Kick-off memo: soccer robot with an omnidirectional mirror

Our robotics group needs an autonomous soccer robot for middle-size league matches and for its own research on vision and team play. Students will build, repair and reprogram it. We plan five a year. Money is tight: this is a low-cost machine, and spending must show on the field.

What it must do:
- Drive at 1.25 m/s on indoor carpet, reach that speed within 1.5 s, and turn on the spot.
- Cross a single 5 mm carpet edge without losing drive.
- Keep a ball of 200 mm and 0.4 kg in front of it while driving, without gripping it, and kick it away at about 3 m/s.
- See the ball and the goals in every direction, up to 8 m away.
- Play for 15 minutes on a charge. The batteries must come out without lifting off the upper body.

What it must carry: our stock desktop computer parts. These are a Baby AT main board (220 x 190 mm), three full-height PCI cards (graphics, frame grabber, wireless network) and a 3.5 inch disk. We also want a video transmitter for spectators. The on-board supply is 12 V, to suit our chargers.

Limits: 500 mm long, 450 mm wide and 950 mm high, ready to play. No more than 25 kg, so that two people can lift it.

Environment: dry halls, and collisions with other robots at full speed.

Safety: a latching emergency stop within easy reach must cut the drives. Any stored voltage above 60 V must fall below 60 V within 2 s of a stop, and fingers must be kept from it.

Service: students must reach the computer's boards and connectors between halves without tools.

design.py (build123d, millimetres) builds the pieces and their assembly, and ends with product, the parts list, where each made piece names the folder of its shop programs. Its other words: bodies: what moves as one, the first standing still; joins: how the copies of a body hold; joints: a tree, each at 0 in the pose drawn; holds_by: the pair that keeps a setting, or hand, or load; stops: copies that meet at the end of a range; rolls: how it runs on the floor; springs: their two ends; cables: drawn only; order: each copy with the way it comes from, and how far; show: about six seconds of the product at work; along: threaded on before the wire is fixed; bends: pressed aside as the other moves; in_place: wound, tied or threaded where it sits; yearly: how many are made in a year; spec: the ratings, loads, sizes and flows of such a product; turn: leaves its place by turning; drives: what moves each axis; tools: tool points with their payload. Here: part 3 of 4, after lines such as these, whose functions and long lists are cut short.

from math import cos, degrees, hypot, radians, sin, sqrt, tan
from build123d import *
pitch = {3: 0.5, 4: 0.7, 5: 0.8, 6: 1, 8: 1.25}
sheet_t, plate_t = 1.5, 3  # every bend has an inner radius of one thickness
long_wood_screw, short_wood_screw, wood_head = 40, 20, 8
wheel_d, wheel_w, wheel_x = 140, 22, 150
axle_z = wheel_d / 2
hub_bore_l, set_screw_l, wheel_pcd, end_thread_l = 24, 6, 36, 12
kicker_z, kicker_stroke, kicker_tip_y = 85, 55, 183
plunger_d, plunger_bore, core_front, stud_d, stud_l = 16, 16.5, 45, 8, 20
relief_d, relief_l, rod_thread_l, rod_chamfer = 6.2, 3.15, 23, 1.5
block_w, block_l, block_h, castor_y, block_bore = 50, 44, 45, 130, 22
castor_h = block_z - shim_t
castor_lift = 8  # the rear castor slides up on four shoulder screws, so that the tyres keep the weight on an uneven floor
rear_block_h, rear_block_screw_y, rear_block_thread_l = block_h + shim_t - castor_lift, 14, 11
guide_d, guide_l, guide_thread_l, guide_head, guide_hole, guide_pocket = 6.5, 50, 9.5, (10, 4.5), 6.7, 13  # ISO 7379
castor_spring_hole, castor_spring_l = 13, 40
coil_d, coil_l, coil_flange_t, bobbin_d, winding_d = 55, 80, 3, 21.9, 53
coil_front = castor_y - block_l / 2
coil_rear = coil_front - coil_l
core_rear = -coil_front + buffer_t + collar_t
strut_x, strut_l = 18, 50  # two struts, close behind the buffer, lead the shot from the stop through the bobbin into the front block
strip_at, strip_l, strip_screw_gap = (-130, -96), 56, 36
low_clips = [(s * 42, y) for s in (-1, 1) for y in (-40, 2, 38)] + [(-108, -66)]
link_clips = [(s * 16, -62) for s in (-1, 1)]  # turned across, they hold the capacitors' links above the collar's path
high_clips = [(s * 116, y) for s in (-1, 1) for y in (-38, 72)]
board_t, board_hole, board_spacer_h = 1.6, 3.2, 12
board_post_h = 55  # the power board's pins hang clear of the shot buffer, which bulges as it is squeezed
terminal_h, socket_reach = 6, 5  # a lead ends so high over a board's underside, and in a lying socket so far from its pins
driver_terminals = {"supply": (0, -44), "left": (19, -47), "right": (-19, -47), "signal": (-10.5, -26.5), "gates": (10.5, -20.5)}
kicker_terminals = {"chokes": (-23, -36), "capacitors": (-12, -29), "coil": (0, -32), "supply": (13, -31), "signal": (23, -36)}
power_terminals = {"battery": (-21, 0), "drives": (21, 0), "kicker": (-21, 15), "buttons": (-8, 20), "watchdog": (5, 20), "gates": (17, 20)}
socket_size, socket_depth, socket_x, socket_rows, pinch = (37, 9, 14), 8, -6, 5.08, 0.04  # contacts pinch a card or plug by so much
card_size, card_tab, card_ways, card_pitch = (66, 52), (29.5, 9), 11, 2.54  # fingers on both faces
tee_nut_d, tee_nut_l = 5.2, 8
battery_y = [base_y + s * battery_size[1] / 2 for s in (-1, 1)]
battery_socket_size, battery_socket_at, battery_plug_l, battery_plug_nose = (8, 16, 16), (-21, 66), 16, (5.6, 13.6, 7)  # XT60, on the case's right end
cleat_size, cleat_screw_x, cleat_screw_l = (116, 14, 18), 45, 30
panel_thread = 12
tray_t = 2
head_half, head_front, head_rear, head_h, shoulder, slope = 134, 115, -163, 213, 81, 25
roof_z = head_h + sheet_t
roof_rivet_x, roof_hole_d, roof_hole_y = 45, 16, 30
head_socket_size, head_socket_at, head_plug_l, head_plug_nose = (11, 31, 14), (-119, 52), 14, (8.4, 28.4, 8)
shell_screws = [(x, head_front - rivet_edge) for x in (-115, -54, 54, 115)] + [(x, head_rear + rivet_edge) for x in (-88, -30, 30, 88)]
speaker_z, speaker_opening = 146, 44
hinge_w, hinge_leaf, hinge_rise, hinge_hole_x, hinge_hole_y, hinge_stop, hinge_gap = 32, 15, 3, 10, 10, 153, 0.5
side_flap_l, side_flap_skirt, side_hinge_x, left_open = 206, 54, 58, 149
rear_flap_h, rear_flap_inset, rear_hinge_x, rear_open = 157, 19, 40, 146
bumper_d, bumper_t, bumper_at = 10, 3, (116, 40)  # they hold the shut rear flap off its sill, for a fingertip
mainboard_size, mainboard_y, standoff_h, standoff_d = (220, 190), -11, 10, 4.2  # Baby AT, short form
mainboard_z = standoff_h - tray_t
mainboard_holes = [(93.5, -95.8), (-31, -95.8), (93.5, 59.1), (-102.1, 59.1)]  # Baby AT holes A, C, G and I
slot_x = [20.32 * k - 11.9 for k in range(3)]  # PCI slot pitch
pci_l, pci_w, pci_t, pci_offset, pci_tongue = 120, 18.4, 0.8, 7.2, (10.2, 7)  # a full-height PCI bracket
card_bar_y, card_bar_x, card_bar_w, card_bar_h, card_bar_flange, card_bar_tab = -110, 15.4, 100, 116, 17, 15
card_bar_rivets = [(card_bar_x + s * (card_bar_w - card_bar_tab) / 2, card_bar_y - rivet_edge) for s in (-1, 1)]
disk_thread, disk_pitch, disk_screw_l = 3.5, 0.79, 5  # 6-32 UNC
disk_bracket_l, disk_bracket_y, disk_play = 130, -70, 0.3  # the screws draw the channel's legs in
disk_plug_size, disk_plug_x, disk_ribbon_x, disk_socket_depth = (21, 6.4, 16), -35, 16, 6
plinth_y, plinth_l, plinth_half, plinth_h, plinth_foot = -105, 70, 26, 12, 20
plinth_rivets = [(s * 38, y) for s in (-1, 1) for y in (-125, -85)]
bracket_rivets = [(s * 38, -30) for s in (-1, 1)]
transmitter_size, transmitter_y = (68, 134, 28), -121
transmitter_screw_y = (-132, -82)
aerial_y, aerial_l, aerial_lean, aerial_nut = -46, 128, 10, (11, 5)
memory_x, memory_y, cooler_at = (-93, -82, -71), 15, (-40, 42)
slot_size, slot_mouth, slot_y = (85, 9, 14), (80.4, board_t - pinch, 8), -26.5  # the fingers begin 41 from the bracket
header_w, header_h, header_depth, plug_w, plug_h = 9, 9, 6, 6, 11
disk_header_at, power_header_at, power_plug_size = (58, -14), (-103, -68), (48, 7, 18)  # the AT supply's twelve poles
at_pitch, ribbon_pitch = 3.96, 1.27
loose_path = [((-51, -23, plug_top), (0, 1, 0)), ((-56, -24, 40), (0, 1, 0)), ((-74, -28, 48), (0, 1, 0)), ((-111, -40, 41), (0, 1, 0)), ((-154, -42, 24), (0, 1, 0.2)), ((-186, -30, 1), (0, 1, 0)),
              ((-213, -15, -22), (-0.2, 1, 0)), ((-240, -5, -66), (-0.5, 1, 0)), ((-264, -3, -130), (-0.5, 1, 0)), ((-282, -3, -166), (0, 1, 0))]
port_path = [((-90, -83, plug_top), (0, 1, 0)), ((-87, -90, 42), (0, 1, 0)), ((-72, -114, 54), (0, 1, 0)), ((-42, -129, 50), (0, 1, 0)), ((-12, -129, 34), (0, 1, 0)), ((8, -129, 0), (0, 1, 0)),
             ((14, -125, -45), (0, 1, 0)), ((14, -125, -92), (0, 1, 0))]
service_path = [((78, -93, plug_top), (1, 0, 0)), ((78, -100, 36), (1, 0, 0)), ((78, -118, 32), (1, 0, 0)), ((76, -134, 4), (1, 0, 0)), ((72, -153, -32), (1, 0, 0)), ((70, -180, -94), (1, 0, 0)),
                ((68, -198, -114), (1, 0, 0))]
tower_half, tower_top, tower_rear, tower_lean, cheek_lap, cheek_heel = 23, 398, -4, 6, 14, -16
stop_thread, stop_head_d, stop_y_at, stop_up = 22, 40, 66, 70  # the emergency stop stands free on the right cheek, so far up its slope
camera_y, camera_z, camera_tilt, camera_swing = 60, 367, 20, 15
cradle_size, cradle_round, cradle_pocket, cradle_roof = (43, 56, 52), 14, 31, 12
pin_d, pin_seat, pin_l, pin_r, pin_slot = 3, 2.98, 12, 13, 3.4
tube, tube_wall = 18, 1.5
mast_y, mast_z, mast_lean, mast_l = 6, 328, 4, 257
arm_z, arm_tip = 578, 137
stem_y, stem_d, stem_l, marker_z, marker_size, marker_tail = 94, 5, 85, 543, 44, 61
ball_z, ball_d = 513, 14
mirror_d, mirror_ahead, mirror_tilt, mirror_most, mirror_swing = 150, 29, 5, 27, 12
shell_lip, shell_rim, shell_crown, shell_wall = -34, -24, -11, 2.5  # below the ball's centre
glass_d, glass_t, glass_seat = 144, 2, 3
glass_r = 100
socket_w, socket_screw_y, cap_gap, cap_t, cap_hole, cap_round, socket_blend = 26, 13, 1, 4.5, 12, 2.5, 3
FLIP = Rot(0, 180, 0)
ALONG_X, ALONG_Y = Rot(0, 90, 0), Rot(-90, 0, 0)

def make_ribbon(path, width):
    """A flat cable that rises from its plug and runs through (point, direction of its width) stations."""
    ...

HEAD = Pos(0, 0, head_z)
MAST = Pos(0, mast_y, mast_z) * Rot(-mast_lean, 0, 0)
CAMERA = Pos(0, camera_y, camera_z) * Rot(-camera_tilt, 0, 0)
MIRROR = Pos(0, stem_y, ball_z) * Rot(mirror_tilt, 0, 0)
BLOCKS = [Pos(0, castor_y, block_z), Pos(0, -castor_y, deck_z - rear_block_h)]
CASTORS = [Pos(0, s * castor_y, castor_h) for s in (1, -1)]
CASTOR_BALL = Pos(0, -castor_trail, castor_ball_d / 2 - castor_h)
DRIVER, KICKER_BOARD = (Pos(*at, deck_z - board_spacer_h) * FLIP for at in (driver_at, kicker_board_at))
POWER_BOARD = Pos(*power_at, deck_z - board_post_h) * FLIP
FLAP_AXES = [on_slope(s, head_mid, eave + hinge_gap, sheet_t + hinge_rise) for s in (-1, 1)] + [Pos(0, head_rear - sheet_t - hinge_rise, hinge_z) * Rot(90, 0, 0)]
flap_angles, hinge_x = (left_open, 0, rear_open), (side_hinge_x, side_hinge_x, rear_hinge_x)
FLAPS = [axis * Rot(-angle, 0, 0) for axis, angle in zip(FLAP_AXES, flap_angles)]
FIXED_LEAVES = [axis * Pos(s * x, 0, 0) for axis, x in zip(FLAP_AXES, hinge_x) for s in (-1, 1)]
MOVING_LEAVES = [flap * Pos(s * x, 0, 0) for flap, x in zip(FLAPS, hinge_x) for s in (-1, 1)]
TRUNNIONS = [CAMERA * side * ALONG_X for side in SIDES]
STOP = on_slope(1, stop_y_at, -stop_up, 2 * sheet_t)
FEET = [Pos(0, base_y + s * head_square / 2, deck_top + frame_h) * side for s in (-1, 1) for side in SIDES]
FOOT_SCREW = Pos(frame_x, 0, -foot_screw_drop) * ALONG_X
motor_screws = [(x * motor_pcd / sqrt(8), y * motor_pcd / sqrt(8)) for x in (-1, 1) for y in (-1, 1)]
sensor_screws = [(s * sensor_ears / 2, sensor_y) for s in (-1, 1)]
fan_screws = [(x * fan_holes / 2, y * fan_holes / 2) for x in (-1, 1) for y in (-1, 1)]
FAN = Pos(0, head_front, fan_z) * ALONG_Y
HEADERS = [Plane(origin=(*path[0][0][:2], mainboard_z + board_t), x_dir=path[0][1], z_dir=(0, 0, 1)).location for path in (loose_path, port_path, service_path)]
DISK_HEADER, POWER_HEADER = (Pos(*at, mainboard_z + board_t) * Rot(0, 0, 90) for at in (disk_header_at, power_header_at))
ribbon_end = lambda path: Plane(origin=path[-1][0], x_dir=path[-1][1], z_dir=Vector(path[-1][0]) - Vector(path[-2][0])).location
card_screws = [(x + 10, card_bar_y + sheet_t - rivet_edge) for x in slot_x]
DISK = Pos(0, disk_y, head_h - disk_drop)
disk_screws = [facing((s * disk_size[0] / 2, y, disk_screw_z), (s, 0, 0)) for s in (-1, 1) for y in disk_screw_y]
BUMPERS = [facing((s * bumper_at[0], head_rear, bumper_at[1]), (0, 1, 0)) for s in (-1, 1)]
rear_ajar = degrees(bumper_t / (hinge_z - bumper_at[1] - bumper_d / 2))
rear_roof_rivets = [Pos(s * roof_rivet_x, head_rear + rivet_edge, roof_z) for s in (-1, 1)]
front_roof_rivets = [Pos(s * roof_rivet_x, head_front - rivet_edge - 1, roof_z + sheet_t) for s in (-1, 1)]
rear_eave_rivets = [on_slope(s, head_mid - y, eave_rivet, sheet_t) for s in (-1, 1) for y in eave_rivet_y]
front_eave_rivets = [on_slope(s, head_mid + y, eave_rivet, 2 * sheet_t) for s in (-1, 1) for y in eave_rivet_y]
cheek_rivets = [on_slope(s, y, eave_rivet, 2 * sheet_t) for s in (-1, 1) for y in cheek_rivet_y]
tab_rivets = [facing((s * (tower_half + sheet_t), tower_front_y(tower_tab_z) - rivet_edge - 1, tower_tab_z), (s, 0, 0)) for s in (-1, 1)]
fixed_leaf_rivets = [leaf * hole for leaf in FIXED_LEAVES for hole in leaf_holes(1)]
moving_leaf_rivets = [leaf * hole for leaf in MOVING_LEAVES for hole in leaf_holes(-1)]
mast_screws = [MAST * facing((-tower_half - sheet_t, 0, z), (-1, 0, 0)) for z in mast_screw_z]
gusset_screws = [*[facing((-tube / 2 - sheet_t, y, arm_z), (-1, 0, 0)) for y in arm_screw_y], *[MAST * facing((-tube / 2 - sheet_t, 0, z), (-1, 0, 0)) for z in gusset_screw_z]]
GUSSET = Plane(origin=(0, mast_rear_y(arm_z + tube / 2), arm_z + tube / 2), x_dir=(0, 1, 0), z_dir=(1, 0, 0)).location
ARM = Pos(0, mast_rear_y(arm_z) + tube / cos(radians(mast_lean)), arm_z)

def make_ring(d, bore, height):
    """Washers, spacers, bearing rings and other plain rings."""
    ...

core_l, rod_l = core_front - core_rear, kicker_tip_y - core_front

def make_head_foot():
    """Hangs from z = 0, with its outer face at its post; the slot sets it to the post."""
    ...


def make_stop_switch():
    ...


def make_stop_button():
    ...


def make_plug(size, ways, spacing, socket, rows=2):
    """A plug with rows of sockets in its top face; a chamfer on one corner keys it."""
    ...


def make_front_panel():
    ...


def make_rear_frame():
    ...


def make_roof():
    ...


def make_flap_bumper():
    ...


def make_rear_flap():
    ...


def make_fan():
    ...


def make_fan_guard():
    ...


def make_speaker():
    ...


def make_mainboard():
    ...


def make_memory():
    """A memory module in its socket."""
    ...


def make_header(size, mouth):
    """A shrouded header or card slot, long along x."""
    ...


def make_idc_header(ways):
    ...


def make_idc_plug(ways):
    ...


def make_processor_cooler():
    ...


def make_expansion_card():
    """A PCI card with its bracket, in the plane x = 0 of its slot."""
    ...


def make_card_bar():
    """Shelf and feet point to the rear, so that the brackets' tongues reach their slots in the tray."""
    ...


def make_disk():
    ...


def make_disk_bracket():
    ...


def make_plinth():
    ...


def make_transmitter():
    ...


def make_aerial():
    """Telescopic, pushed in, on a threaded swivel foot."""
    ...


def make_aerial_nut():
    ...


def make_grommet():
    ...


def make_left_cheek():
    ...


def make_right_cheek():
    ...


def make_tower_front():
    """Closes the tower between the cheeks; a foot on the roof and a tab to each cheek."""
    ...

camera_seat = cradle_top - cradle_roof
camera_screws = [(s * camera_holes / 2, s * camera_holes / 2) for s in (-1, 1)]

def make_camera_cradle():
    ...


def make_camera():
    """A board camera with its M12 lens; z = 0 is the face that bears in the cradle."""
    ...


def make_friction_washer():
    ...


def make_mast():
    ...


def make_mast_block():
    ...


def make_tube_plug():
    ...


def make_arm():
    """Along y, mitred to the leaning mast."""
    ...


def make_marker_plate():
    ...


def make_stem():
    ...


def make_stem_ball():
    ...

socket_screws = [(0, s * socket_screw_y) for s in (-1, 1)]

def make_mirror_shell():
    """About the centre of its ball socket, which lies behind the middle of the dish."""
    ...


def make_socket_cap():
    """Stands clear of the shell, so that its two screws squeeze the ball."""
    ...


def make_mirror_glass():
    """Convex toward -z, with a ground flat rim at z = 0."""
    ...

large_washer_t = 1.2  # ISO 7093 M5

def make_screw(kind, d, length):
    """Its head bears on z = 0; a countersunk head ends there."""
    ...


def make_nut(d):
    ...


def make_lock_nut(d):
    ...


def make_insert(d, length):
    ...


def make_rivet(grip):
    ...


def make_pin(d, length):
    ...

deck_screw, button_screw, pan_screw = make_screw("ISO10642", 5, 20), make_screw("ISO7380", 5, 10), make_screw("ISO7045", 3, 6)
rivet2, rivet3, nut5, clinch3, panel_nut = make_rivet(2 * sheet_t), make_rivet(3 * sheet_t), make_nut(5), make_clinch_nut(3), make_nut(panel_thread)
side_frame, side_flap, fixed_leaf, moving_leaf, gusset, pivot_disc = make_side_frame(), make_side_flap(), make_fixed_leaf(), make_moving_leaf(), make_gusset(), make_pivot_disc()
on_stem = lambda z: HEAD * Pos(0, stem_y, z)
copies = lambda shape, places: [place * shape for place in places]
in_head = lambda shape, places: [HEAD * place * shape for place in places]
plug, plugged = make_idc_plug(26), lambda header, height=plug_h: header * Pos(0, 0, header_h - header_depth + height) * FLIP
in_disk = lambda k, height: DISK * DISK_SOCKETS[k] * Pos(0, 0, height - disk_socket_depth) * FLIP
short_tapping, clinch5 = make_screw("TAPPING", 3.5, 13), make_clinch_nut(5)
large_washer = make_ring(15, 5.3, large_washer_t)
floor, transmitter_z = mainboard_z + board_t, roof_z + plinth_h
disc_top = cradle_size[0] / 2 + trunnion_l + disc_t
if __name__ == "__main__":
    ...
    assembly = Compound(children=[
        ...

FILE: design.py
        *copies(make_head_foot(), FEET),  # Head foot
        *copies(clinch5, [foot * FOOT_SCREW * Pos(0, 0, -plate_t) * FLIP for foot in FEET]),  # Foot nut
        *copies(button_screw, [foot * FOOT_SCREW * Pos(0, 0, plate_t) for foot in FEET]),  # Foot screw
        HEAD * make_front_panel(),  # Front panel-1
        HEAD * make_rear_frame(),  # Rear frame-1
        HEAD * make_roof(),  # Roof-1
        *in_head(clinch3, [Pos(*p, sheet_t) for p in shell_screws]),  # Shell nut
        *in_head(pan_screw, [Pos(*p, -tray_t) * FLIP for p in shell_screws]),  # Shell screw
        *in_head(rivet2, rear_roof_rivets + rear_eave_rivets),  # Frame rivet
        *in_head(rivet3, front_roof_rivets + front_eave_rivets),  # Tower rivet
        *in_head(rivet2, cheek_rivets + tab_rivets),  # Cheek rivet
        HEAD * FLAPS[0] * side_flap,  # Left flap-1
        HEAD * FLAPS[1] * side_flap,  # Right flap-1
        HEAD * FLAPS[2] * make_rear_flap(),  # Rear flap-1
        *in_head(make_flap_bumper(), BUMPERS),  # Flap bumper
        *in_head(fixed_leaf, FIXED_LEAVES),  # Fixed leaf
        *in_head(moving_leaf, MOVING_LEAVES),  # Moving leaf
        *in_head(rivet2, fixed_leaf_rivets[:8]),  # Eave rivet
        *in_head(rivet3, fixed_leaf_rivets[8:]),  # Gable rivet
        *in_head(rivet2, moving_leaf_rivets),  # Flap rivet
        HEAD * FAN * Pos(0, 0, -sheet_t) * make_fan(),  # Fan-1
        HEAD * FAN * make_fan_guard(),  # Fan guard-1
        *in_head(make_screw("TAPPING", 4.8, 13), [FAN * Pos(*p, 1.6) for p in fan_screws]),  # Fan screw
        HEAD * Pos(0, head_front - sheet_t, speaker_z) * ALONG_Y * make_speaker(),  # Speaker-1
        *in_head(make_ring(standoff_d, 3, standoff_h), [Pos(*p, -tray_t) for p in mainboard_holes]),  # Standoff
        HEAD * Pos(0, 0, mainboard_z) * make_mainboard(),  # Mainboard-1
        *in_head(make_memory(), [Pos(x, memory_y, floor) for x in memory_x]),  # Memory
        *in_head(make_header(slot_size, slot_mouth), [Pos(x, slot_y, floor) * Rot(0, 0, 90) for x in slot_x]),  # Card slot
        *in_head(make_idc_header(26), HEADERS[:2]),  # Header
        HEAD * HEADERS[2] * make_idc_header(10),  # Service header-1
        HEAD * DISK_HEADER * make_idc_header(40),  # Disk header-1
        HEAD * POWER_HEADER * make_header((power_plug_size[0] + 3, power_plug_size[1] + 3, header_h), (power_plug_size[0], power_plug_size[1] - pinch, header_depth)),  # Power header-1
        HEAD * plugged(POWER_HEADER, power_plug_size[2]) * make_plug(power_plug_size, 12, at_pitch, 2, 1),  # Power plug-1
        HEAD * Pos(*cooler_at, floor) * make_processor_cooler(),  # Processor cooler-1
        *in_head(pan_screw, [Pos(*p, floor) for p in mainboard_holes]),  # Mainboard screw
        HEAD * make_card_bar(),  # Card bar-1
        *in_head(make_rivet(sheet_t + tray_t), [Pos(*p, sheet_t) for p in card_bar_rivets]),  # Bar rivet
        *in_head(clinch3, [Pos(*p, card_bar_h - sheet_t) * FLIP for p in card_screws]),  # Card nut
        *in_head(make_expansion_card(), [Pos(x, 0) for x in slot_x]),  # Expansion card
        *in_head(pan_screw, [Pos(*p, card_bar_h + pci_t) for p in card_screws]),  # Card screw
        HEAD * make_disk_bracket(),  # Disk bracket-1
        HEAD * DISK * make_disk(),  # Disk-1
        *in_head(make_screw("UNC", disk_thread, disk_screw_l), [DISK * screw * Pos(0, 0, sheet_t + disk_play) for screw in disk_screws]),  # Disk screw
        HEAD * in_disk(0, disk_plug_size[2]) * make_plug(disk_plug_size, 4, 5.08, 2, 1),  # Disk plug-1
        *in_head(make_idc_plug(40), [in_disk(1, plug_h), plugged(DISK_HEADER)]),  # Disk ribbon plug
        HEAD * Pos(0, plinth_y, roof_z) * make_plinth(),  # Plinth-1
        *in_head(rivet3, [Pos(*p, roof_z + sheet_t) for p in plinth_rivets]),  # Plinth rivet
        *in_head(rivet2, [Pos(*p, roof_z) for p in bracket_rivets]),  # Bracket rivet
        *in_head(clinch3, [Pos(0, y, transmitter_z - sheet_t) * FLIP for y in transmitter_screw_y]),  # Plinth nut
        HEAD * Pos(0, transmitter_y, transmitter_z) * make_transmitter(),  # Transmitter-1
        *in_head(make_screw("ISO7045", 3, 35), [Pos(0, y, transmitter_z + transmitter_size[2]) for y in transmitter_screw_y]),  # Transmitter screw
        HEAD * Pos(0, aerial_y, transmitter_z + transmitter_size[2]) * make_aerial(),  # Aerial-1
        HEAD * Pos(0, aerial_y, transmitter_z + transmitter_size[2]) * make_aerial_nut(),  # Aerial nut-1
        HEAD * Pos(0, roof_hole_y, roof_z) * make_grommet(),  # Grommet-1
        HEAD * make_ribbon(loose_path, 26 * ribbon_pitch),  # Loose ribbon-1
        *in_head(plug, [plugged(HEADERS[0]), ribbon_end(loose_path)]),  # Loose plug

        HEAD * make_ribbon(port_path, 26 * ribbon_pitch),  # Port ribbon-1
        *in_head(plug, [plugged(HEADERS[1]), ribbon_end(port_path)]),  # Port plug
        HEAD * make_ribbon(service_path, 10 * ribbon_pitch),  # Service ribbon-1
        HEAD * plugged(HEADERS[2]) * make_idc_plug(10),  # Service plug-1
        HEAD * ribbon_end(service_path) * make_plug((14, 7, 20), 8, card_pitch, 1),  # Keyboard plug-1
        HEAD * make_left_cheek(),  # Left cheek-1
        HEAD * make_right_cheek(),  # Right cheek-1
        HEAD * STOP * make_stop_switch(),  # Stop switch-1
        HEAD * STOP * make_stop_button(),  # Stop button-1
        HEAD * STOP * Pos(0, 0, -sheet_t) * FLIP * make_nut(stop_thread),  # Stop nut-1
        HEAD * make_tower_front(),  # Tower front-1
        HEAD * CAMERA * make_camera_cradle(),  # Camera cradle-1
        HEAD * CAMERA * Pos(0, 0, camera_seat) * make_camera(),  # Camera-1
        *in_head(make_screw("TAPPING", 2.2, 6.5), [CAMERA * Pos(*p, camera_seat - board_t) * FLIP for p in camera_screws]),  # Camera screw
        *in_head(make_insert(4, 6), [place * Pos(0, 0, cradle_size[0] / 2) for place in TRUNNIONS]),  # Cradle insert
        *in_head(pivot_disc, [place * Pos(0, 0, cradle_size[0] / 2) for place in TRUNNIONS]),  # Pivot disc
        *in_head(make_friction_washer(), [place * Pos(0, 0, tower_half + sheet_t) for place in TRUNNIONS]),  # Friction washer
        *in_head(make_pin(pin_d, pin_l), [place * Pos(pin_r, 0, disc_top - pin_l) for place in TRUNNIONS]),  # Stop pin
        *in_head(make_screw("ISO10642", 4, 16), [place * Pos(0, 0, disc_top) for place in TRUNNIONS]),  # Pivot screw
        HEAD * MAST * make_mast(),  # Mast-1
        HEAD * MAST * Pos(0, 0, mast_l) * make_tube_plug(),  # Tube plug-1
        *in_head(make_mast_block(), [MAST * Pos(s * (tower_half + tube / 2) / 2, 0) for s in (-1, 1)]),  # Mast block
        *in_head(make_screw("ISO4762", 4, 55), mast_screws),  # Mast screw
        *in_head(make_lock_nut(4), [place * Pos(0, 0, -2 * (tower_half + sheet_t)) * FLIP for place in mast_screws]),  # Mast nut
        HEAD * ARM * make_arm(),  # Arm-1
        *in_head(gusset, [GUSSET * Pos(0, 0, x) for x in (-tube / 2 - sheet_t, tube / 2)]),  # Gusset
        *in_head(make_screw("ISO7045", 3, 25), gusset_screws),  # Gusset screw
        *in_head(make_lock_nut(3), [place * Pos(0, 0, -tube - 2 * sheet_t) * FLIP for place in gusset_screws]),  # Gusset nut
        on_stem(ball_z - 3 + stem_l) * make_stem(),  # Stem-1
        on_stem(ball_z) * make_stem_ball(),  # Stem ball-1
        on_stem(marker_z) * make_marker_plate(),  # Marker plate-1
        *copies(nut5, [on_stem(marker_z) * FLIP, on_stem(marker_z + sheet_t), on_stem(arm_z - tube / 2 - large_washer_t) * FLIP, on_stem(arm_z + tube / 2 + large_washer_t)]),  # Stem nut
        *copies(large_washer, [on_stem(arm_z - tube / 2) * FLIP, on_stem(arm_z + tube / 2)]),  # Stem washer
        HEAD * MIRROR * make_mirror_shell(),  # Mirror shell-1
        HEAD * MIRROR * Pos(0, mirror_ahead, shell_lip + glass_seat) * make_mirror_glass(),  # Mirror glass-1
        HEAD * MIRROR * make_socket_cap(),  # Socket cap-1
        *in_head(make_insert(3, 4), [MIRROR * Pos(*p, -cap_gap) for p in socket_screws]),  # Socket insert
        *in_head(make_screw("ISO4762", 3, 12), [MIRROR * Pos(*p, cap_gap + cap_t) for p in socket_screws]),  # Socket screw
    ])


# ================================================================ product
UP, DOWN, AHEAD, ASTERN, RIGHT, LEFT = [0, 0, 1], [0, 0, -1], [0, 1, 0], [0, -1, 0], [1, 0, 0], [-1, 0, 0]
BLACK, SHEET, STEEL, TURNED, BAR = "#17161a paint", "aluminium 5052-H32", "mild steel S235", "free-cutting steel 11SMnPb30", "aluminium 6061-T6"
some = lambda piece, first, last=None: [f"{piece}-{k}" for k in (range(1, first + 1) if last is None else range(first, last + 1))]
point = lambda place: [round(v, 3) for v in place.position]
z_of = lambda place, sign=1: [round(sign * v, 5) for v in place.z_axis.direction]
x_of = lambda place, sign=1: [round(sign * v, 5) for v in place.x_axis.direction]
put = lambda names, way, travel=30: {"put": [names] if isinstance(names, str) else names, "from": way, "travel": travel}
first = lambda *names: {"put": list(names)}
group = lambda name, *steps: {"group": name, "steps": list(steps)}
each = lambda piece, places, start=1: [put(f"{piece}-{start + k}", z_of(place), 20) for k, place in enumerate(places)]
tapped = lambda d, start, end, male=False: {"male": male, "d": d, "pitch": disk_pitch if d == disk_thread else pitch.get(d, 1), "from": list(start), "to": list(end)}


def made(name, material, finish, **more):
    return {name: {"folder": name.lower().replace(" ", "_"), "material": material, "finish": finish, **more}}


def bought(name, kind, finish=None, material=None, grams=None, **more):
    return {name: {"bought": kind, **{k: v for k, v in (("finish", finish), ("material", material), ("grams", grams)) if v}, **more}}


def standard(kind, *names, finish=None):
    return {name: bought(name, kind, finish)[name] for name in names}


def drive_steps(k, name, outward):
    inward = [-v for v in outward]
    return [group(name, first(f"Motor bracket-{k}"), put(some("Bracket nut", 2 * k - 1, 2 * k), DOWN, 8), put([f"Gearmotor-{k}", f"Motor shaft-{k}"], inward, 40),
                  put(some("Motor screw", 4 * k - 3, 4 * k), outward), put(f"Key-{k}", DOWN, 8), group(f"{name} hub", first(f"Hub-{k}"), put(f"Encoder disc-{k}", inward)), put(f"@{name} hub", outward),
                  put(f"Set screw-{k}", DOWN), put(f"Light barrier-{k}", [0, -outward[0], 0]), put(some("Sensor screw", 2 * k - 1, 2 * k), outward),
                  group(f"{name} wheel", first(f"Wheel disc-{k}"), put(f"Tyre-{k}", outward)), put(f"@{name} wheel", outward, 40), put(some("Wheel screw", 4 * k - 3, 4 * k), outward),
                  group(f"{name} bearer", first(f"Axle bearer-{k}"), put([f"Bearing outer ring-{k}", f"Bearing inner ring-{k}"], inward)), put(f"@{name} bearer", outward),
                  put(f"End washer-{k}", outward), put(f"End screw-{k}", outward)),
            put(f"@{name}", DOWN, 110), put(some("Deck screw", 2 * k - 1, 2 * k), UP), put(f"Bearer shim-{k}", outward),
            put(some("Bearer washer", 2 * k - 1, 2 * k), UP), put(some("Bearer screw", 2 * k - 1, 2 * k), UP)]


def flap_steps(k, flap):
    leaves, axis = (2 * k + 1, 2 * k + 2), FLAP_AXES[k]
    return [group(flap.lower(), first(flap), *[put([f"Moving leaf-{n}", f"Fixed leaf-{n}"], z_of(FLAPS[k])) for n in leaves], put(some("Flap rivet", 4 * k + 1, 4 * k + 4), z_of(FLAPS[k]), 8)),
            put(f"@{flap.lower()}", z_of(axis), 60), put(some("Eave rivet", 4 * k + 1, 4 * k + 4) if k < 2 else some("Gable rivet", 4), z_of(axis), 8)]


def castor_steps(k, end):
    nuts_of = lambda first_nut: some("Castor nut", 4 * k - 4 + first_nut, 4 * k - 3 + first_nut)
    return [put([f"Castor {p}-{k}" for p in ("plate", "hood", "ball")], DOWN), put(nuts_of(1), LEFT, 20), put(nuts_of(3), RIGHT, 20), put(some(f"{end} castor screw", 4), UP, 75)]


def bought_post(name, length):
    return bought(name, f"hexagon spacer M3 x {length}", "brass", "brass", threads=[tapped(3, (0, 0, 0), (0, 0, 10)), tapped(3, (0, 0, length), (0, 0, length - 10))])


def wheel_body(k):
    return [f"{p}-{k}" for p in ("Motor shaft", "Key", "Hub", "Set screw", "Encoder disc", "Wheel disc", "Tyre", "Bearing inner ring", "End washer", "End screw")] + some("Wheel screw", 4 * k - 3, 4 * k)


def wire(d, colour, *points, last="base"):
    return {"d": d, "finish": f"{colour} plastic", "through": [["base", list(p)] for p in points[:-1]] + [[last, list(points[-1])]]}


def leads(d, apart, *points, colours=("red", "black")):
    """Two wires side by side; where a pair of points is given, each takes its own."""
    return [wire(d, colour, *[p[k] if len(p) == 2 else [v + k * shift for v, shift in zip(p, apart)] for p in points]) for k, colour in enumerate(colours)]


def terminal(board, at, dx=0, dy=0):
    return point(board * Pos(at[0] + dx, at[1] + dy, terminal_h))


def poles(board, at, reach, spacing):
    """Where the two leads end in a lying socket, reach (x, y) from its pins."""
    across = (0, spacing / 2) if reach[0] else (spacing / 2, 0)
    return [terminal(board, at, reach[0] + s * across[0], reach[1] + s * across[1]) for s in (-1, 1)]


def battery_leads(y):
    """From the boots over the case's edge into its socket. Plus is the rear tab."""
    return [wire(3.2, "red", (52, y - 20, 234), (58, y - 16, 233.5), (75, y - 16, 235), (81, y - 20, 226), (79.5, y - 24.5, 202)),
            wire(3.2, "black", (52, y + 20, 234), (58, y + 14, 235), (68, y + 4, 235), (77, y - 7, 234.5), (82, y - 14, 224), (79.5, y - 17.5, 202))]


def battery_plug(k, sign):
    return [79.5, battery_y[k - 1] + battery_socket_at[0] - 3.5 * sign, 172]


def head_pole(k, inside=True):
    """Where a wire enters the head's socket from above, or its plug from below."""
    return [head_socket_at[0] + 4.2 * (k % 2) - 2.1, head_socket_at[1] + 4.2 * (k // 2 - 3), 253 if inside else 227]


def head_feed(k):
    """From the converter round its left end into pole k of the head's plug."""
    (rail, d), (row, layer) = head_feeds[k], divmod(k, 6)
    return wire(d, rail_colours[rail], converter_poles[rail], (-62 + 8 * rail, 170, 156 + k), (-92, 166, 166 + 3 * k), (-109, 147, 180 + 3 * k), (-116 + 3 * row, 104, 194 + 3 * layer),
                (-117 + k % 2 + 3 * row, 60 + k, 204 + layer), head_pole(k, False))


def at_lead(n):
    """From the head's socket along the main board's edge into contact n of the AT plug."""
    pole, (layer, row) = at_poles[n], divmod(n, 6)
    (x, y), lane = power_header_at, -124 + 2.4 * row
    y += (n - (len(at_poles) - 1) / 2) * at_pitch
    return wire(min(1.8, head_feeds[pole][1]), rail_colours[head_feeds[pole][0]], head_pole(pole), (lane, 32, 266 + 3 * layer), (lane, 0, 259 + 3 * layer), (lane, y + 24, 259 + 3 * layer),
                (-120 + row, y + 5, 270), (x - 6, y, 280), (x, y, 273))


on_mainboard = [*some("Memory", 3), *some("Card slot", 3), *some("Header", 2), "Service header-1", "Disk header-1", "Power header-1"]
converter_poles = [(x, 162, 149) for x in range(-55, 20, 10)]  # +5 V, ground, +12 V, -12 V, -5 V, power good, and the inlet's minus and plus
rail_colours = ("red", "black", "yellow", "blue", "white", "#c8762c")
# The converter's terminal and the wire for each pole of the head's plug: 0 to 7 feed the main board, 8 and 9 the disk, 10 and 11 camera and transmitter.
head_feeds = [(0, 2.6), (1, 2.6), (2, 2), (3, 1.4), (4, 1.4), (5, 1.4), (0, 2.6), (1, 2.6), (0, 1.8), (1, 1.8), (2, 1.8), (1, 1.8)]
at_poles = (5, 0, 2, 3, 1, 1, 7, 7, 4, 0, 6, 6)  # the head's pole for each contact of the AT plug: power good, +5, +12, -12 V, four grounds, -5 V, three of +5 V
disk_poles = (2, 9, 8)  # +12 V, ground, +5 V
strip_poles = [(strip_at[0] + 10, strip_at[1] + y, 105) for y in (13.5, 22.5)]  # minus, plus
flap_names = [("left flap", "Left flap-1"), ("right flap", "Right flap-1"), ("rear flap", "Rear flap-1")]
flaps_shut = [-left_open, 0, round(rear_ajar - rear_open, 2)]
GEARMOTOR = "pancake DC gear motor 12 V 36 W, gearbox 24:1, 170 rpm, 2 N m"
EMERGENCY_STOP = "latching emergency stop switch 22 mm, mushroom 40, 3 A"
WASHER, BEARING = "large washer ISO 7093 M5", "self-aligning ball bearing 1200, 10 x 30 x 9"
CASTOR, HINGE, MAINBOARD = "hooded ball castor 50 mm, plate fitting", "friction hinge 32 x 30, 0.3 N m, stop at 153 deg", "PC main board Baby AT with AT supply inlet, 350 MHz, 16 MB, 30 W"
LOOSE, PORT, SERVICE = "ribbon cable 26-way with IDC plugs", "ribbon cable 26-way for the parallel port", "ribbon cable 10-way with keyboard plug"

product = {
    "name": "Middle-size soccer robot with omnidirectional mirror",
    "yearly": 5,
    "pieces": {
        **made("Deck", "plywood", "acacia"), **made("Arch", "plywood", BLACK), **made("Finger", "plywood", BLACK), **made("Skirt", SHEET, BLACK),
        **made("Battery cleat", "plywood", "plywood"), **made("Battery bed", "plywood", "plywood"), **made("Kicker guard", "PC", "clear"),
        **made("Motor bracket", STEEL, "zinc steel", threads=[tapped(3, (*p, plate_t), (*p, 0)) for p in sensor_screws]),
        **made("Hub", TURNED, "blackened steel"), **made("Wheel disc", "acetal (POM)", "black plastic"), **made("Encoder disc", "stainless steel 304", "stainless steel"),
        **made("Axle bearer", BAR, "aluminium"), **made("Castor block", BAR, "aluminium"), **made("Castor shim", SHEET, "aluminium"), **made("Bearer shim", SHEET, "aluminium"),
        **made("Rear block", BAR, "aluminium"), **made("Castor spring", "spring steel", "steel"),
        **made("Kicker saddle", "structural steel S355", "zinc steel"), **made("Bobbin", "acetal (POM)", "white plastic"),
        **made("Kicker core", TURNED, "blackened steel", threads=[tapped(stud_d, (0, 0, core_l + stud_l), (0, 0, core_l + relief_l), True)]),
        **made("Kicker rod", "acetal (POM)", "#d8d4c8 plastic", threads=[tapped(stud_d, (0, 0, 0), (0, 0, rod_thread_l))]),
        **made("Collar", TURNED, "blackened steel"), **made("Buffer", "rubber NR", "black rubber"), **made("Shot buffer", "rubber NBR", "black rubber"), **made("Return spring", "spring steel", "steel"),
        **{name: made(name, "FR4", "green plastic")[name] for name in ("Motor driver", "Kicker controller", "Power board", "Bus board", "Motor card", "Encoder card", "Connection card", "Fault card")},
        **{name: made(name, SHEET, BLACK)[name] for name in ("Side frame", "Head foot", "Card keeper", "Switch panel", "Tray", "Front panel", "Rear frame", "Roof", "Plinth", "Left cheek", "Right cheek", "Tower front", "Gusset", "Marker plate")},
        **{name: made(name, SHEET, "aluminium")[name] for name in ("Card bar", "Disk bracket")},
        **made("Left flap", SHEET, "aluminium", folder="side_flap"), **made("Right flap", SHEET, BLACK, folder="side_flap"), **made("Rear flap", SHEET, "aluminium"),
        **made("Camera cradle", "PA12", "#b9b2b4 plastic"), **made("Pivot disc", BAR, "aluminium"), **made("Friction washer", "foam", "black rubber"),
        **made("Mast", "aluminium 6063-T6", BLACK), **made("Arm", "aluminium 6063-T6", BLACK), **made("Mast block", BAR, BLACK),
        **made("Mirror shell", "PA12", "#25222c paint"), **made("Socket cap", "PA12", "#25222c paint"),
        **bought("Gearmotor", GEARMOTOR, "steel", "steel", 1350, threads=[tapped(5, (*p, 0), (*p, -10)) for p in motor_screws]), **bought("Motor shaft", GEARMOTOR, "steel", "steel", 37),
        **bought("Tyre", "solid rubber tyre 140 x 22, foot 16, bore 110", "black rubber", "rubber"), **bought("Light barrier", "slotted light barrier, two channels, 5 V", "black plastic", "ABS", 4),
        **bought("Bearing outer ring", BEARING, "steel", "steel", 25), **bought("Bearing inner ring", BEARING, "steel", "steel", 9), **bought("Key", "parallel key DIN 6885 A 4 x 4 x 14", "steel", "steel"),
        **{name: bought(name, WASHER, "zinc steel", "steel")[name] for name in ("End washer", "Bearer washer", "Stem washer")}, **bought("Castor washer", "nylon washer 12 x 6.7 x 2", "white plastic", "PA6"),
        **bought("Rear castor screw", "shoulder screw ISO 7379 6.5 x 50, M5", "blackened steel", "steel", threads=[tapped(5, (0, 0, 0), (0, 0, -guide_thread_l), True)]),
        **bought("Castor plate", CASTOR, "zinc steel", "steel", 40), **bought("Castor hood", CASTOR, "chrome", "zinc", 90), **bought("Castor ball", CASTOR, "#c8c8c4 plastic", "PA6", 60),
        # Only the wire is bought: the maker winds it on the bobbin
        **bought("Kicker coil", "solenoid coil of enamelled magnet wire 0.8 mm, 1450 turns, 6 ohm, taped", "black plastic", "copper", 770),
        **bought("Capacitor", "electrolytic capacitor 2200 uF 200 V, screw terminals with insulating caps", "aluminium", "aluminium", 240), **bought("Cable tie", "cable tie clip with screw mount", "black plastic", "PA6", 2),
        **bought("Choke", "pot core choke 1 mH 3 A", "#b0b0a8 plastic", "ferrite", 130, threads=[tapped(5, (0, 0, 0), (0, 0, 12))]),
        **bought("Terminal strip", "terminal strip, 6 poles, 32 A", "white plastic", "PA6", 25), **bought("Board spacer", "nylon spacer 6 x 12", "white plastic", "PA6"),
        **bought("Guard spacer", "nylon spacer 6 x 20", "white plastic", "PA6"), **bought("Coil tie", "cable tie 4.8 x 200", "white plastic", "PA6", 1),
        **bought("Cable clip", "self-adhesive cable clip 18 x 8", "black plastic", "PA6", 1),
        **bought_post("Board post", board_post_h), **bought_post("Strut", strut_l),
        **bought("Battery strap", "hook-and-loop strap 20 x 450 with two eyelets", "black plastic", "PA6", 10), **bought("Pull loop", "self-adhesive pull loop of webbing", "black plastic", "PA6", 1),
        **bought("Tab boot", "fully insulated flag receptacle 4.8", "#26262a plastic", "PA6", 1), **bought("Cleat pad", "self-adhesive foam tape 5 x 3", "black rubber", "foam"),
        **bought("Battery socket", "keyed socket XT60, 30 A", "#d8b020 plastic", "PA6", 4), **bought("Battery plug", "keyed plug XT60, 30 A", "#d8b020 plastic", "PA6", 4),
        **bought("Head socket", "keyed panel socket, 14 poles, 8 A", "white plastic", "PA6", 8), **bought("Head plug", "keyed plug, 14 poles, 8 A", "white plastic", "PA6", 8),
        **bought("Card socket", "card edge socket 2 x 11, pitch 2.54, rows 5.08, with polarising key", "black plastic", "PBT", 5), **bought("Tee nut", "tee nut M4", "zinc steel", "steel", threads=[tapped(4, (0, 0, tee_nut_l), (0, 0, -1))]),
        **bought("Battery", "sealed lead-acid battery 12 V 7 Ah", "#26262a plastic", "ABS", 2500),
        **bought("Converter", "DC/DC computer supply, AT type, 12 V to +5, +12, -5 and -12 V with power good, 100 W, fused", BLACK, "aluminium", 650),
        **bought("Stop switch", EMERGENCY_STOP, "black plastic", "PA6", 33, threads=[tapped(stop_thread, (0, 0, 0), (0, 0, -12), True)]), **bought("Stop button", EMERGENCY_STOP, "#b01c1c plastic", "PA6", 12),
        **bought("Stop nut", "panel nut M22 x 1", "zinc steel", "steel", threads=[tapped(stop_thread, (0, 0, 0), (0, 0, 4))]),
        **bought("Start button", "push button switch 12 mm, 1 A", "#2a7a3a plastic", "PA6", 8, threads=[tapped(panel_thread, (0, 0, 0), (0, 0, -12), True)]),
        **bought("Main switch", "toggle switch, two poles, 30 A", "black plastic", "PA6", 30, threads=[tapped(panel_thread, (0, 0, 0), (0, 0, 10), True)]),
        **bought("Fuse holder", "panel fuse holder with fuse 25 A", "black plastic", "PA6", 10, threads=[tapped(panel_thread, (0, 0, 0), (0, 0, -12), True)]),
        **bought("Panel nut", "panel nut M12 x 1", "zinc steel", "steel", threads=[tapped(panel_thread, (0, 0, 0), (0, 0, 3))]),
        **bought("Charging plug", "keyed charging plug, 4 poles", "white plastic", "PA6", 10),
        **bought("Fixed leaf", HINGE, BLACK, "steel", 8), **bought("Moving leaf", HINGE, BLACK, "steel", 7),
        **bought("Fan", "fan 92 x 25, 12 V 2 W", "black plastic", "PBT", 90), **bought("Fan guard", "wire fan guard 92", "chrome", "steel", 20),
        **bought("Speaker", "PC loudspeaker 52 mm, 8 ohm 0.5 W", "#3c3c40 plastic", "steel", 35),
        **bought("Mainboard", MAINBOARD, "#2f4a30 plastic", "FR4", 380), **bought("Memory", "memory module in its socket", "#d9c6ae plastic", "PBT", 22),
        **bought("Card slot", "PCI slot", "white plastic", "PBT", 12), **bought("Header", "shrouded header 26-way, pitch 2.54", "#d0d0cc plastic", "PBT", 3),
        **bought("Service header", "shrouded header 10-way, pitch 2.54", "#d0d0cc plastic", "PBT", 2), **bought("Disk header", "shrouded header 40-way, pitch 2.54", "#d0d0cc plastic", "PBT", 4),
        **bought("Power header", "AT supply header, 12 poles, pitch 3.96", "white plastic", "PA6", 6), **bought("Power plug", "AT supply plug, 12 poles, pitch 3.96", "white plastic", "PA6", 6),
        **bought("Disk plug", "disk supply plug, 4 poles, pitch 5.08", "white plastic", "PA6", 3), **bought("Disk ribbon plug", "IDC plug 40-way", "black plastic", "PBT", 5),
        **bought("Processor cooler", "processor with its heat sink", "#6fae5a paint", "aluminium", 100),
        **bought("Expansion card", "PCI card (graphics, frame grabber, wireless network), 5 W", "#24382a plastic", "FR4", 130),
        **bought("Disk", "hard disk 3.5 inch, 4 GB, 6 W", "#55565a paint", "aluminium", 520, threads=[tapped(disk_thread, point(p), point(p * Pos(0, 0, -6))) for p in disk_screws]),
        **bought("Disk screw", "pan head screw 6-32 UNC x 3/16", "zinc steel", "steel", threads=[tapped(disk_thread, (0, 0, 0), (0, 0, -disk_screw_l), True)]),
        **bought("Transmitter", "UHF video transmitter with VGA to PAL converter, 12 V 3 W", "#232027 paint", "aluminium", 220,
                 threads=[tapped(6, (0, aerial_y - transmitter_y, transmitter_size[2]), (0, aerial_y - transmitter_y, transmitter_size[2] - 8))]),
        **bought("Aerial", "telescopic aerial", "#6c665c paint", "brass", 20, threads=[tapped(6, (0, 0, aerial_nut[1]), (0, 0, -6), True)]),
        **bought("Aerial nut", "lock nut M6, gilt", "brass", "brass", threads=[tapped(6, (0, 0, 0), (0, 0, aerial_nut[1]))]), **bought("Grommet", "rubber grommet 16 x 10", "black rubber", "rubber"),
        **bought("Loose ribbon", LOOSE, "#a39cab plastic", "PVC", 30, flexible=True), **bought("Loose plug", LOOSE, "black plastic", "PBT", 4),
        **bought("Port ribbon", PORT, "#7f7cb0 plastic", "PVC", 20, flexible=True), **bought("Port plug", PORT, "black plastic", "PBT", 4),
        **bought("Service ribbon", SERVICE, "#7f7cb0 plastic", "PVC", 8, flexible=True), **bought("Service plug", SERVICE, "black plastic", "PBT", 4), **bought("Keyboard plug", SERVICE, "white plastic", "PA6", 3),
        **bought("Camera", "colour CCD board camera with M12 lens of 80 deg, 12 V 2 W", "black plastic", "ABS", 35), **bought("Tube plug", "ribbed tube plug 18 x 18", "black plastic", "HDPE"),
        **standard(f"ROD M{stem_d}x{stem_l}", "Stem"),
        **bought("Stem ball", "threaded steel ball 14 mm, M5", "chrome", "steel", threads=[tapped(stem_d, (0, 0, ball_d / 2 - 0.5), (0, 0, -3))]),
        **bought("Mirror glass", f"convex mirror glass {glass_d} mm, radius {glass_r}", "chrome", "glass"),
        **standard(f"WOOD 4x{long_wood_screw}", "Finger screw"), **standard(f"WOOD 4x{short_wood_screw}", "Arch screw"), **standard("WOOD 3x12", "Tie screw"), **standard("WOOD 3x20", "Bed screw"),
        **standard(f"WOOD 3x{cleat_screw_l}", "Cleat screw"), **standard("TAPPING 2.9x45", "Guard screw"), **standard(f"FOOT {bumper_d}x{bumper_t}", "Flap bumper"),
        **standard("TAPPING 3.5x16", "Skirt screw", finish="blackened steel"), **standard("TAPPING 2.9x22", "Strip screw", "Board screw"), **standard("TAPPING 3.5x13", "Panel screw", "Keeper screw", "Converter screw"),
        **standard("TAPPING 4.8x13", "Fan screw"), **standard("TAPPING 2.2x6.5", "Camera screw"),
        **standard("ISO10642 M5x20", "Deck screw"), **standard("ISO10642 M3x20", "Post screw"), **standard("ISO10642 M3x10", "Strut screw"), **standard("ISO10642 M4x16", "Pivot screw"),
        **standard("ISO7380 M5x10", "Motor screw", "End screw", "Foot screw"), **standard("ISO10642 M5x70", "Front castor screw"),
        **standard("ISO7380 M6x16", "Collar screw"), **standard("ISO7380 M5x25", "Bearer screw"),
        **standard("ISO7045 M3x6", "Power board screw", "Shell screw", "Mainboard screw", "Card screw", "Sensor screw"), **standard("ISO7045 M4x16", "Frame screw"),
        **standard("ISO7045 M3x35", "Transmitter screw"), **standard("ISO4762 M4x55", "Mast screw"), **standard("ISO7045 M3x25", "Gusset screw", finish="blackened steel"),
        **standard("ISO4762 M4x14", "Wheel screw"), **standard("ISO4762 M3x12", "Socket screw"), **standard(f"ISO4026 M5x{set_screw_l}", "Set screw"), **standard("ISO4017 M6x10", "Head bolt"),
        **standard("ISO10511 M3", "Gusset nut", finish="blackened steel"), **standard("ISO10511 M4", "Mast nut", finish="blackened steel"), **standard("ISO4032 M5", "Stem nut"), **standard("ISO7040 M5", "Castor nut"),
        **standard("CLINCH M5", "Bracket nut", "Foot nut"), **standard("CLINCH M6", "Head nut"), **standard("CLINCH M3", "Shell nut", "Card nut", "Plinth nut"), **standard(f"STANDOFF M3x{standoff_h}", "Standoff"),
        **standard("RIVET 3x3", "Frame rivet", "Cheek rivet", "Eave rivet", "Bracket rivet", finish=BLACK), **standard("RIVET 3x3", "Flap rivet"),
        **standard("RIVET 3x4.5", "Tower rivet", "Gable rivet", "Plinth rivet", finish=BLACK), **standard("RIVET 3x3.5", "Bar rivet"),
        **standard("INSERT M4x6", "Cradle insert"), **standard("INSERT M3x4", "Socket insert"), **standard(f"ISO2338 {pin_d}x{pin_l}", "Stop pin"),
    },
    "bodies": {
        "base": ["Deck-1"], "left wheel": wheel_body(1), "right wheel": wheel_body(2),
        "plunger": ["Kicker core-1", "Kicker rod-1", "Collar-1", "Collar screw-1"],
        "front hood": ["Castor hood-1"], "front ball": ["Castor ball-1"], "rear hood": ["Castor hood-2"], "rear ball": ["Castor ball-2"],
        "rear carriage": ["Castor plate-2", *some("Rear castor screw", 4), *some("Castor nut", 5, 8)],
        **{name: [flap, *some("Moving leaf", 2 * k + 1, 2 * k + 2), *some("Flap rivet", 4 * k + 1, 4 * k + 4)] for k, (name, flap) in enumerate(flap_names)},
        "camera": ["Camera cradle-1", "Camera-1", *[n for p in ("Camera screw", "Cradle insert", "Pivot disc", "Friction washer", "Stop pin", "Pivot screw") for n in some(p, 2)]],
        "mirror": ["Mirror shell-1", "Mirror glass-1", "Socket cap-1", *some("Socket insert", 2), *some("Socket screw", 2)],
    },
    "joins": [
        *[[f"Bracket nut-{k + 1}", f"{'Motor bracket' if k < 4 else 'Kicker saddle'}-{k % 4 // 2 + 1}", "press"] for k in range(8)],
        *[join for k in (1, 2) for join in ([f"Encoder disc-{k}", f"Hub-{k}", "glue"], [f"Tyre-{k}", f"Wheel disc-{k}", "press"], [f"Bearing outer ring-{k}", f"Axle bearer-{k}", "glue"],
                                           [f"Cradle insert-{k}", "Camera cradle-1", "press"], [f"Stop pin-{k}", f"Pivot disc-{k}", "press"], [f"Friction washer-{k}", f"Pivot disc-{k}", "glue"],
                                           [f"Socket insert-{k}", "Mirror shell-1", "press"], [f"Plinth nut-{k}", "Plinth-1", "press"])],
        ["Kicker coil-1", "Bobbin-1", "linked"], ["Shot buffer-1", "Kicker saddle-2", "glue"], ["Buffer-1", "Rear block-1", "glue"], *[[name, "Kicker coil-1", "tie"] for name in some("Coil tie", 2)],
        *[[name, "Deck-1", "glue"] for name in some("Cable clip", len(low_clips + link_clips + high_clips))], *[[name, "Rear frame-1", "glue"] for name in some("Flap bumper", 2)],
        *[join for k in (1, 2) for join in ([f"Battery socket-{k}", f"Battery-{k}", "glue"], [f"Pull loop-{k}", f"Battery-{k}", "glue"], [f"Cleat pad-{k}", f"Battery cleat-{k}", "glue"],
                                           [f"Battery plug-{k}", f"Battery socket-{k}", "press"])],
        *[join for k in range(4) for join in ([f"Tab boot-{k + 1}", f"Battery-{k // 2 + 1}", "press"], [f"Foot nut-{k + 1}", f"Head foot-{k + 1}", "press"])],
        # Thread locker on what turns or is struck.
        *[[name, f"Hub-{k}", "glue"] for k in (1, 2) for name in (f"Set screw-{k}", f"End screw-{k}", *some("Wheel screw", 4 * k - 3, 4 * k))], ["Collar screw-1", "Kicker core-1", "glue"],
        *[[f"Cable tie-{k + 1}", f"Capacitor-{k // 2 + 1}", "clamp"] for k in range(4)],
        *[[name, "Bus board-1", "solder"] for name in some("Card socket", 5)],
        *[[f"{card} card-1", f"Card socket-{k + 1}", "press"] for k, card in enumerate(("Motor", "Encoder", "Connection", "Fault"))],
        *[[name, "Deck-1", "press"] for name in some("Tee nut", 8)], ["Charging plug-1", "Deck-1", "rests"],
        *[[name, "Tray-1", "press"] for name in some("Head nut", 2) + some("Standoff", 4)], *[[name, "Front panel-1", "press"] for name in some("Head nut", 3, 4)],
        *[[f"Shell nut-{k + 1}", "Front panel-1" if k < 4 else "Rear frame-1", "press"] for k in range(8)], *[[name, "Card bar-1", "press"] for name in some("Card nut", 3)],
        ["Speaker-1", "Front panel-1", "glue"], ["Tube plug-1", "Mast-1", "press"], ["Mirror glass-1", "Mirror shell-1", "glue"], ["Stem ball-1", "Stem-1", "glue"],
        *[[name, "Mainboard-1", "solder"] for name in on_mainboard],
        ["Processor cooler-1", "Mainboard-1", "glue"],
        ["Loose plug-1", "Header-1", "press"], ["Port plug-1", "Header-2", "press"], ["Service plug-1", "Service header-1", "press"],
        ["Head socket-1", "Tray-1", "snap"], ["Head plug-1", "Head socket-1", "press"], ["Power plug-1", "Power header-1", "press"],
        ["Disk plug-1", "Disk-1", "press"], ["Disk ribbon plug-1", "Disk-1", "press"], ["Disk ribbon plug-2", "Disk header-1", "press"],
        *[[f"Expansion card-{k}", f"Card slot-{k}", "press"] for k in (1, 2, 3)],
    ],
    "joints": [
        *[{"name": f"{name} wheel", "type": "hinge", "on": "base", "moves": f"{name} wheel", "at": [s * wheel_x, 0, axle_z], "axis": LEFT} for name, s in (("left", -1), ("right", 1))],
        {"name": "kicker", "type": "slide", "on": "base", "moves": "plunger", "at": [0, coil_front - coil_l / 2, kicker_z], "axis": AHEAD, "range": [0, kicker_stroke]},
        {"name": "rear lift", "type": "slide", "on": "base", "moves": "rear carriage", "at": point(BLOCKS[1] * Pos(0, 0, rear_block_h / 2)), "axis": UP, "range": [0, castor_lift]},
        *[joint for name, castor, carrier in zip(("front", "rear"), CASTORS, ("base", "rear carriage")) for joint in (
            {"name": f"{name} swivel", "type": "hinge", "on": carrier, "moves": f"{name} hood", "at": point(castor * Pos(0, 0, -10)), "axis": UP},
            {"name": f"{name} ball", "type": "hinge", "on": f"{name} hood", "moves": f"{name} ball", "at": point(castor * CASTOR_BALL), "axis": LEFT})],
        *[{"name": name, "type": "hinge", "on": "base", "moves": name, "at": point(HEAD * FLAP_AXES[k]), "axis": x_of(FLAP_AXES[k], -1), "range": [flaps_shut[k], hinge_stop - flap_angles[k]],
           "holds_by": [f"Fixed leaf-{2 * k + 1}", f"Moving leaf-{2 * k + 1}"]} for k, (name, _) in enumerate(flap_names)],
        {"name": "camera tilt", "type": "hinge", "on": "base", "moves": "camera", "at": point(HEAD * CAMERA), "axis": RIGHT, "range": [-camera_swing, camera_swing], "holds_by": ["Friction washer-1", "Left cheek-1"]},
        {"name": "mirror", "type": "ball", "on": "base", "moves": "mirror", "at": point(HEAD * MIRROR), "axis": UP, "range": {"tilt": [-mirror_swing, mirror_most - mirror_tilt], "lean": [-mirror_swing, mirror_swing], "turn": [-30, 30]},
         "holds_by": ["Socket cap-1", "Stem ball-1"]},
    ],
    "stops": [
        {"joint": "kicker", "at": 0, "between": ["Collar-1", "Buffer-1"]}, {"joint": "kicker", "at": kicker_stroke, "between": ["Collar-1", "Shot buffer-1"]},
        *[{"joint": name, "at": hinge_stop - flap_angles[k], "between": [f"Moving leaf-{2 * k + 1}", f"Fixed leaf-{2 * k + 1}"]} for k, (name, _) in enumerate(flap_names)],
        *[{"joint": name, "at": flaps_shut[k], "between": [flap, "Rear frame-1" if k < 2 else "Flap bumper-1"]} for k, (name, flap) in enumerate(flap_names)],
        {"joint": "rear lift", "at": 0, "between": ["Rear castor screw-1", "Castor washer-1"]}, {"joint": "rear lift", "at": castor_lift, "between": ["Castor plate-2", "Rear block-1"]},
        *[{"joint": "camera tilt", "at": s * camera_swing, "between": ["Stop pin-1", "Left cheek-1"]} for s in (-1, 1)],
    ],
    "drives": [
        *[{"joint": f"{name} wheel", "by": [f"Gearmotor-{k}", f"Motor shaft-{k}"], "rated": 2, "peak": 4, "speed": 1020} for k, name in ((1, "left"), (2, "right"))],
        {"joint": "kicker", "by": ["Kicker coil-1", "Kicker core-1"], "rated": 60, "peak": 80, "speed": 4500},  # it only pulses: rated is the mean over one shot
    ],
    "tools": [{"on": "Kicker rod-1", "at": [0, kicker_tip_y, kicker_z], "payload_kg": 0.4}],  # the ball that it strikes
    "rolls": {"along": AHEAD, "wheels": [["left wheel", "Tyre-1"], ["right wheel", "Tyre-2"], ["front ball", "Castor ball-1"], ["rear ball", "Castor ball-2"]]},
    "springs": [{"copy": "Return spring-1", "from": ["base", [0, coil_rear - plate_t, kicker_z]], "to": ["plunger", [0, core_rear, kicker_z]]},
                {"copy": "Castor spring-1", "from": ["base", [0, -castor_y, castor_h + castor_spring_l]], "to": ["rear carriage", [0, -castor_y, castor_h]]}],
    "bends": [["Loose ribbon-1", "Left flap-1"]],
    # Drive rail, 12 V, 10 A and 20 A at its peak, in 2.5 mm2: battery 1, fuse 25 A, main switch, relay 30 A on the power board, terminal strip, motor driver.
    #   Each motor hangs on one bridge of the driver, 4.5 A, which its shunt limits to 9 A. The motor card makes the PWM and ramps it to 1.2 m/s2.
    # Stop loop, 12 V behind a fuse of 1 A: through the stop button to the relay's coil and, by leads of their own, to the bridges' gate drivers and the kicker controller.
    #   The stop button or the motor card's watchdog drops the relay, which then brakes the motors through a resistor; only the start button closes it again.
    # Kicker rail, 150 V: from the relay through a time-lag fuse of 3.15 A to the controller, which pumps the two capacitors through the chokes, and fires them into the coil, 19 A for 30 ms.
    #   Of their 50 J the ball gets 1.9 J and leaves at 3 m/s; they are full again after 5 s. A lamp shows their charge; without its 12 V or the stop loop's the controller stops charging and drains them under 60 V in 1 s.
    # Computer rail, 12 V 7 A: battery 2, fuse, main switch, converter. From it +5 V to the bus board, and by the head's plug +5, +12, -5, -12 V and power good to the main board,
    #   +5 V and +12 V to the disk, +12 V to camera and transmitter; the fan hangs on the main board. Board and cards take 9 A of the +5 V, by two poles each way and all contacts of the AT plug.
    # Charging: the four-pole plug reaches each battery through its fuse.
    # Signals: parallel port by ribbon to the bus, motor card to driver, kicker and relay; light barriers to the encoder card, and by RS-232 to the main board;
    #   camera to the frame grabber; graphics card to the transmitter; disk and loudspeaker to the main board.
    "cables": [
        # Batteries, switch panel and charging plug.
        *battery_leads(battery_y[0]), *battery_leads(battery_y[1]),
        wire(3.2, "red", battery_plug(1, 1), (81, -36, 160), (80, -49, 153), (66, -66, 152), (40, -80, 153), (26, -94, 155), (26, -104, 155), (31.5, -106, 155)),
        wire(3.2, "red", battery_plug(2, 1), (81, 32, 160), (91, 27, 147), (106, 16, 141), (111, -2, 131), (111, -38, 129), (111, -60, 130), (104, -84, 138), (70, -82, 145), (36, -82, 145), (25, -100, 146), (25, -124, 150), (31.5, -132, 155)),
        wire(3.2, "red", (36, -106, 160), (33, -105, 172), (40, -105, 185)), wire(3.2, "red", (36, -132, 160), (30, -119, 177), (40, -107, 191)),
        wire(3.2, "red", (39, -97, 185), (34, -91, 179), (38, -83, 166), (56, -81, 158), (80, -84, 150), (87, -96, 136), (87, -99, 120), (87, -99, 104), (87, -94, 82), (84, -72, 55), (72, -52, 51), (54, -46.4, 50),
             poles(POWER_BOARD, power_terminals["battery"], (-socket_reach, 0), 7.2)[1]),
        wire(3.2, "black", battery_plug(1, -1), (83, -28, 158), (87, -42, 146), (89, -66, 143), (91, -88, 143), (91, -98, 130), (91, -99, 118), (91, -99, 104), (91, -94, 80), (87, -72, 50), (72, -58, 47), (54, -53.6, 50),
             poles(POWER_BOARD, power_terminals["battery"], (-socket_reach, 0), 7.2)[0]),
        wire(3.2, "red", (40, -97, 196), (35, -90, 200), (44, -81, 192), (74, -80, 164), (104, -83, 148), (120, -60, 132), (121, -38, 129), (121, 24, 129), (120, 72, 129), (116, 130, 133), (104, 160, 143), (76, 169, 147), (28, 170, 149), converter_poles[7]),
        wire(3.2, "black", battery_plug(2, -1), (81, 40, 160), (91, 44, 147), (106, 51, 141), (113, 61, 131), (113, 72, 129), (112, 130, 131), (104, 162, 139), (76, 172, 143), (20, 174, 147), converter_poles[6]),
        *leads(2.8, (0, 3, 0), (-33, -172, 137), (-43, -170, 139), (-49, -164, 154), (-30, -154, 178), (4, -151, 176), (23, -147, 172), [(25, -116, 165), (29, -138, 165)], [(36, -106, 160), (36, -132, 160)], colours=("red", "white")),
        wire(2.8, "black", (-33, -172, 131), (-43, -170, 133), (-44, -162, 146), (-20, -159, 146), (24, -159, 138), (66, -155, 131), (82, -126, 130), (98, -104, 131), (96, -82, 135), (94, -60, 138), (90, -36, 146), (84, -24, 158), battery_plug(1, -1)),
        wire(2.8, "black", (-33, -169, 131), (-41, -167, 134), (-41, -160, 149), (-20, -158, 149), (24, -158, 141), (68, -156, 134), (88, -128, 130), (110, -96, 129), (116, -60, 129), (116, -38, 129), (114, 2, 133), (106, 22, 142), (91, 35, 148), battery_plug(2, -1)),
        # Stop loop and start button.
        *leads(1.4, (0, 1.5, 0), point(HEAD * STOP * Pos(0, 0, -38)), (2, 58, 496), (-2, 36, 478), (-3, 27.5, 462), (-3, 27.5, 452), (-8, 32, 434), (-34, 54, 404), (-90, 68, 340), (-116, 66, 290), [head_pole(12), head_pole(13)], colours=("#8a5a2a", "#8a5a2a")),
        *leads(1.4, (1.5, 0, 0), [head_pole(12, False), head_pole(13, False)], (-122, 68, 210), (-122, 88, 160), (-121, 86, 134), (-121, 72, 129), (-121, 24, 128), (-121, -38, 129), (-118, -80, 130), (-111, -106, 130), (-110.5, -108, 118), (-110, -106, 106),
               (-106, -84, 106), (-104, -66, 106), (-98, -50, 104), (-70, -45, 104), (-48, -47, 106), (-44, -38, 106), (-41, -20, 92), (-35, -9, 61), (-18, -6, 52), (2, -10, 52), terminal(POWER_BOARD, power_terminals["buttons"], 3.5, 7), colours=("#8a5a2a", "#8a5a2a")),

        *leads(1.4, (0, 1.5, 0), (41.5, -131, 191), (28, -124, 188), (27, -98, 172), (34, -85, 141), (56, -84, 138), (76, -87, 135), (84, -99, 131), (84.5, -102, 120), (84.5, -101, 108), (84, -84, 107), (82, -56, 109), (66, -48, 110), (46, -48, 109), (42, -38, 108),
               (39, -20, 92), (34, -11, 63), (22, -9, 54), (11, -13, 52), terminal(POWER_BOARD, power_terminals["buttons"], -2.5, 7), colours=("#2a7a3a", "#2a7a3a")),
        *leads(1.4, (1.5, 0, 0), terminal(POWER_BOARD, power_terminals["gates"], 0.7, 7), (-19, -14, 53), (-31, -12, 61), (-36, -12, 92), (-37, -4, 106), (-37, 6, 108), (-37, 38, 108), (-37, 45, 107), (-44, 53, 92), (-62, 66, 82), (-80, 86, 80), terminal(DRIVER, driver_terminals["gates"])),
        wire(1.4, "#8a5a2a", terminal(POWER_BOARD, power_terminals["buttons"], -5, 7), (15, -15, 49), (24, -5, 51), (32, -5, 64), (33.6, -10, 92), (35.6, -5, 105.5), (35.8, 6, 107), (37.5, 17, 105.8), (38.6, 31, 105.6), (38.7, 42, 105.6),
             (45, 48.7, 107.5), (52, 56, 97.5), terminal(KICKER_BOARD, kicker_terminals["signal"], -3, -7)),
        # Drives.
        *leads(3.2, (0, 7, 0), poles(POWER_BOARD, power_terminals["drives"], (socket_reach, 0), 7.2), (-52, -53.6, 50), (-72, -58, 50), (-94, -70, 62), (-108, -81, 92), strip_poles, colours=("black", "red")),
        *leads(3.2, (4, 0, 0), strip_poles, [(-113, -78, 108), (-111, -72, 109)], (-112, -64, 109), (-104, -52, 109), (-88, -40, 107), (-84, -20, 106.5), (-84, 20, 106.5), (-82, 40, 103), [(-78, 50, 96), (-71, 50, 96)],
               poles(DRIVER, driver_terminals["supply"], (0, -socket_reach), 7.2)[::-1], colours=("black", "red")),
        *leads(2.6, (0, 0, -3), poles(DRIVER, driver_terminals["left"], (0, -socket_reach), 5), (-90, 50, 93), (-72, 47, 87), (-48, 44, 88), (-36, 26, 82), (-33, 8, 74), (-39, 1, 71.5)),
        *leads(2.6, (0, 0, -3), poles(DRIVER, driver_terminals["right"], (0, -socket_reach), 5), (-53, 50, 99), (-46, 44, 108), (-42, 33, 108), (-34, 22, 106), (0, 21, 105), (28, 21, 103), (35, 16, 88), (34, 7, 75), (39, 1, 71.5)),
        # Kicker.
        *leads(2.2, (2.4, 0, 0), poles(POWER_BOARD, power_terminals["kicker"], (0, socket_reach), 4)[::-1], (21, -15, 53), (31, -13, 63), (37, -13, 92), (39, -5, 106), (39, 6, 108), (40, 38, 108), (50, 48.7, 107.8), (58, 56, 97.5), poles(KICKER_BOARD, kicker_terminals["supply"], (0, -socket_reach), 4)),
        *leads(2, (0, 0, -2.5), poles(KICKER_BOARD, kicker_terminals["coil"], (0, -socket_reach), 5), [(75.5, 57, 97.6), (71, 57, 96)], (67, 48.7, 110), (54, 44.5, 100), (42, 44, 90), (26.5, 42, 87)),
        wire(2, "black", terminal(KICKER_BOARD, kicker_terminals["capacitors"], 0, -socket_reach), (86.5, 57, 97.3), (84.5, 48.7, 107.5), (82, 36, 105), (81, 0, 106), (82, -36, 102), (77, -46, 90), (68, -51, 84)),
        wire(2, "red", terminal(KICKER_BOARD, kicker_terminals["capacitors"], 1, -socket_reach), (84, 57, 97.5), (79, 48.7, 107.5), (66, 42, 107.5), (50, 44, 109), (48, 34, 108), (48, 2, 108), (48, -20, 104), (46, -42, 90), (46, -51, 84)),
        wire(2, "black", (68, -51, 84), (58, -46, 98), (36, -53, 106), (0, -57, 109), (-30, -54, 107), (-40, -47, 94), (-46, -51, 84)),
        wire(2, "red", (46, -51, 84), (39, -49, 96), (28, -59, 107), (0, -62, 109), (-30, -59, 109), (-56, -47, 99), (-68, -51, 84)),
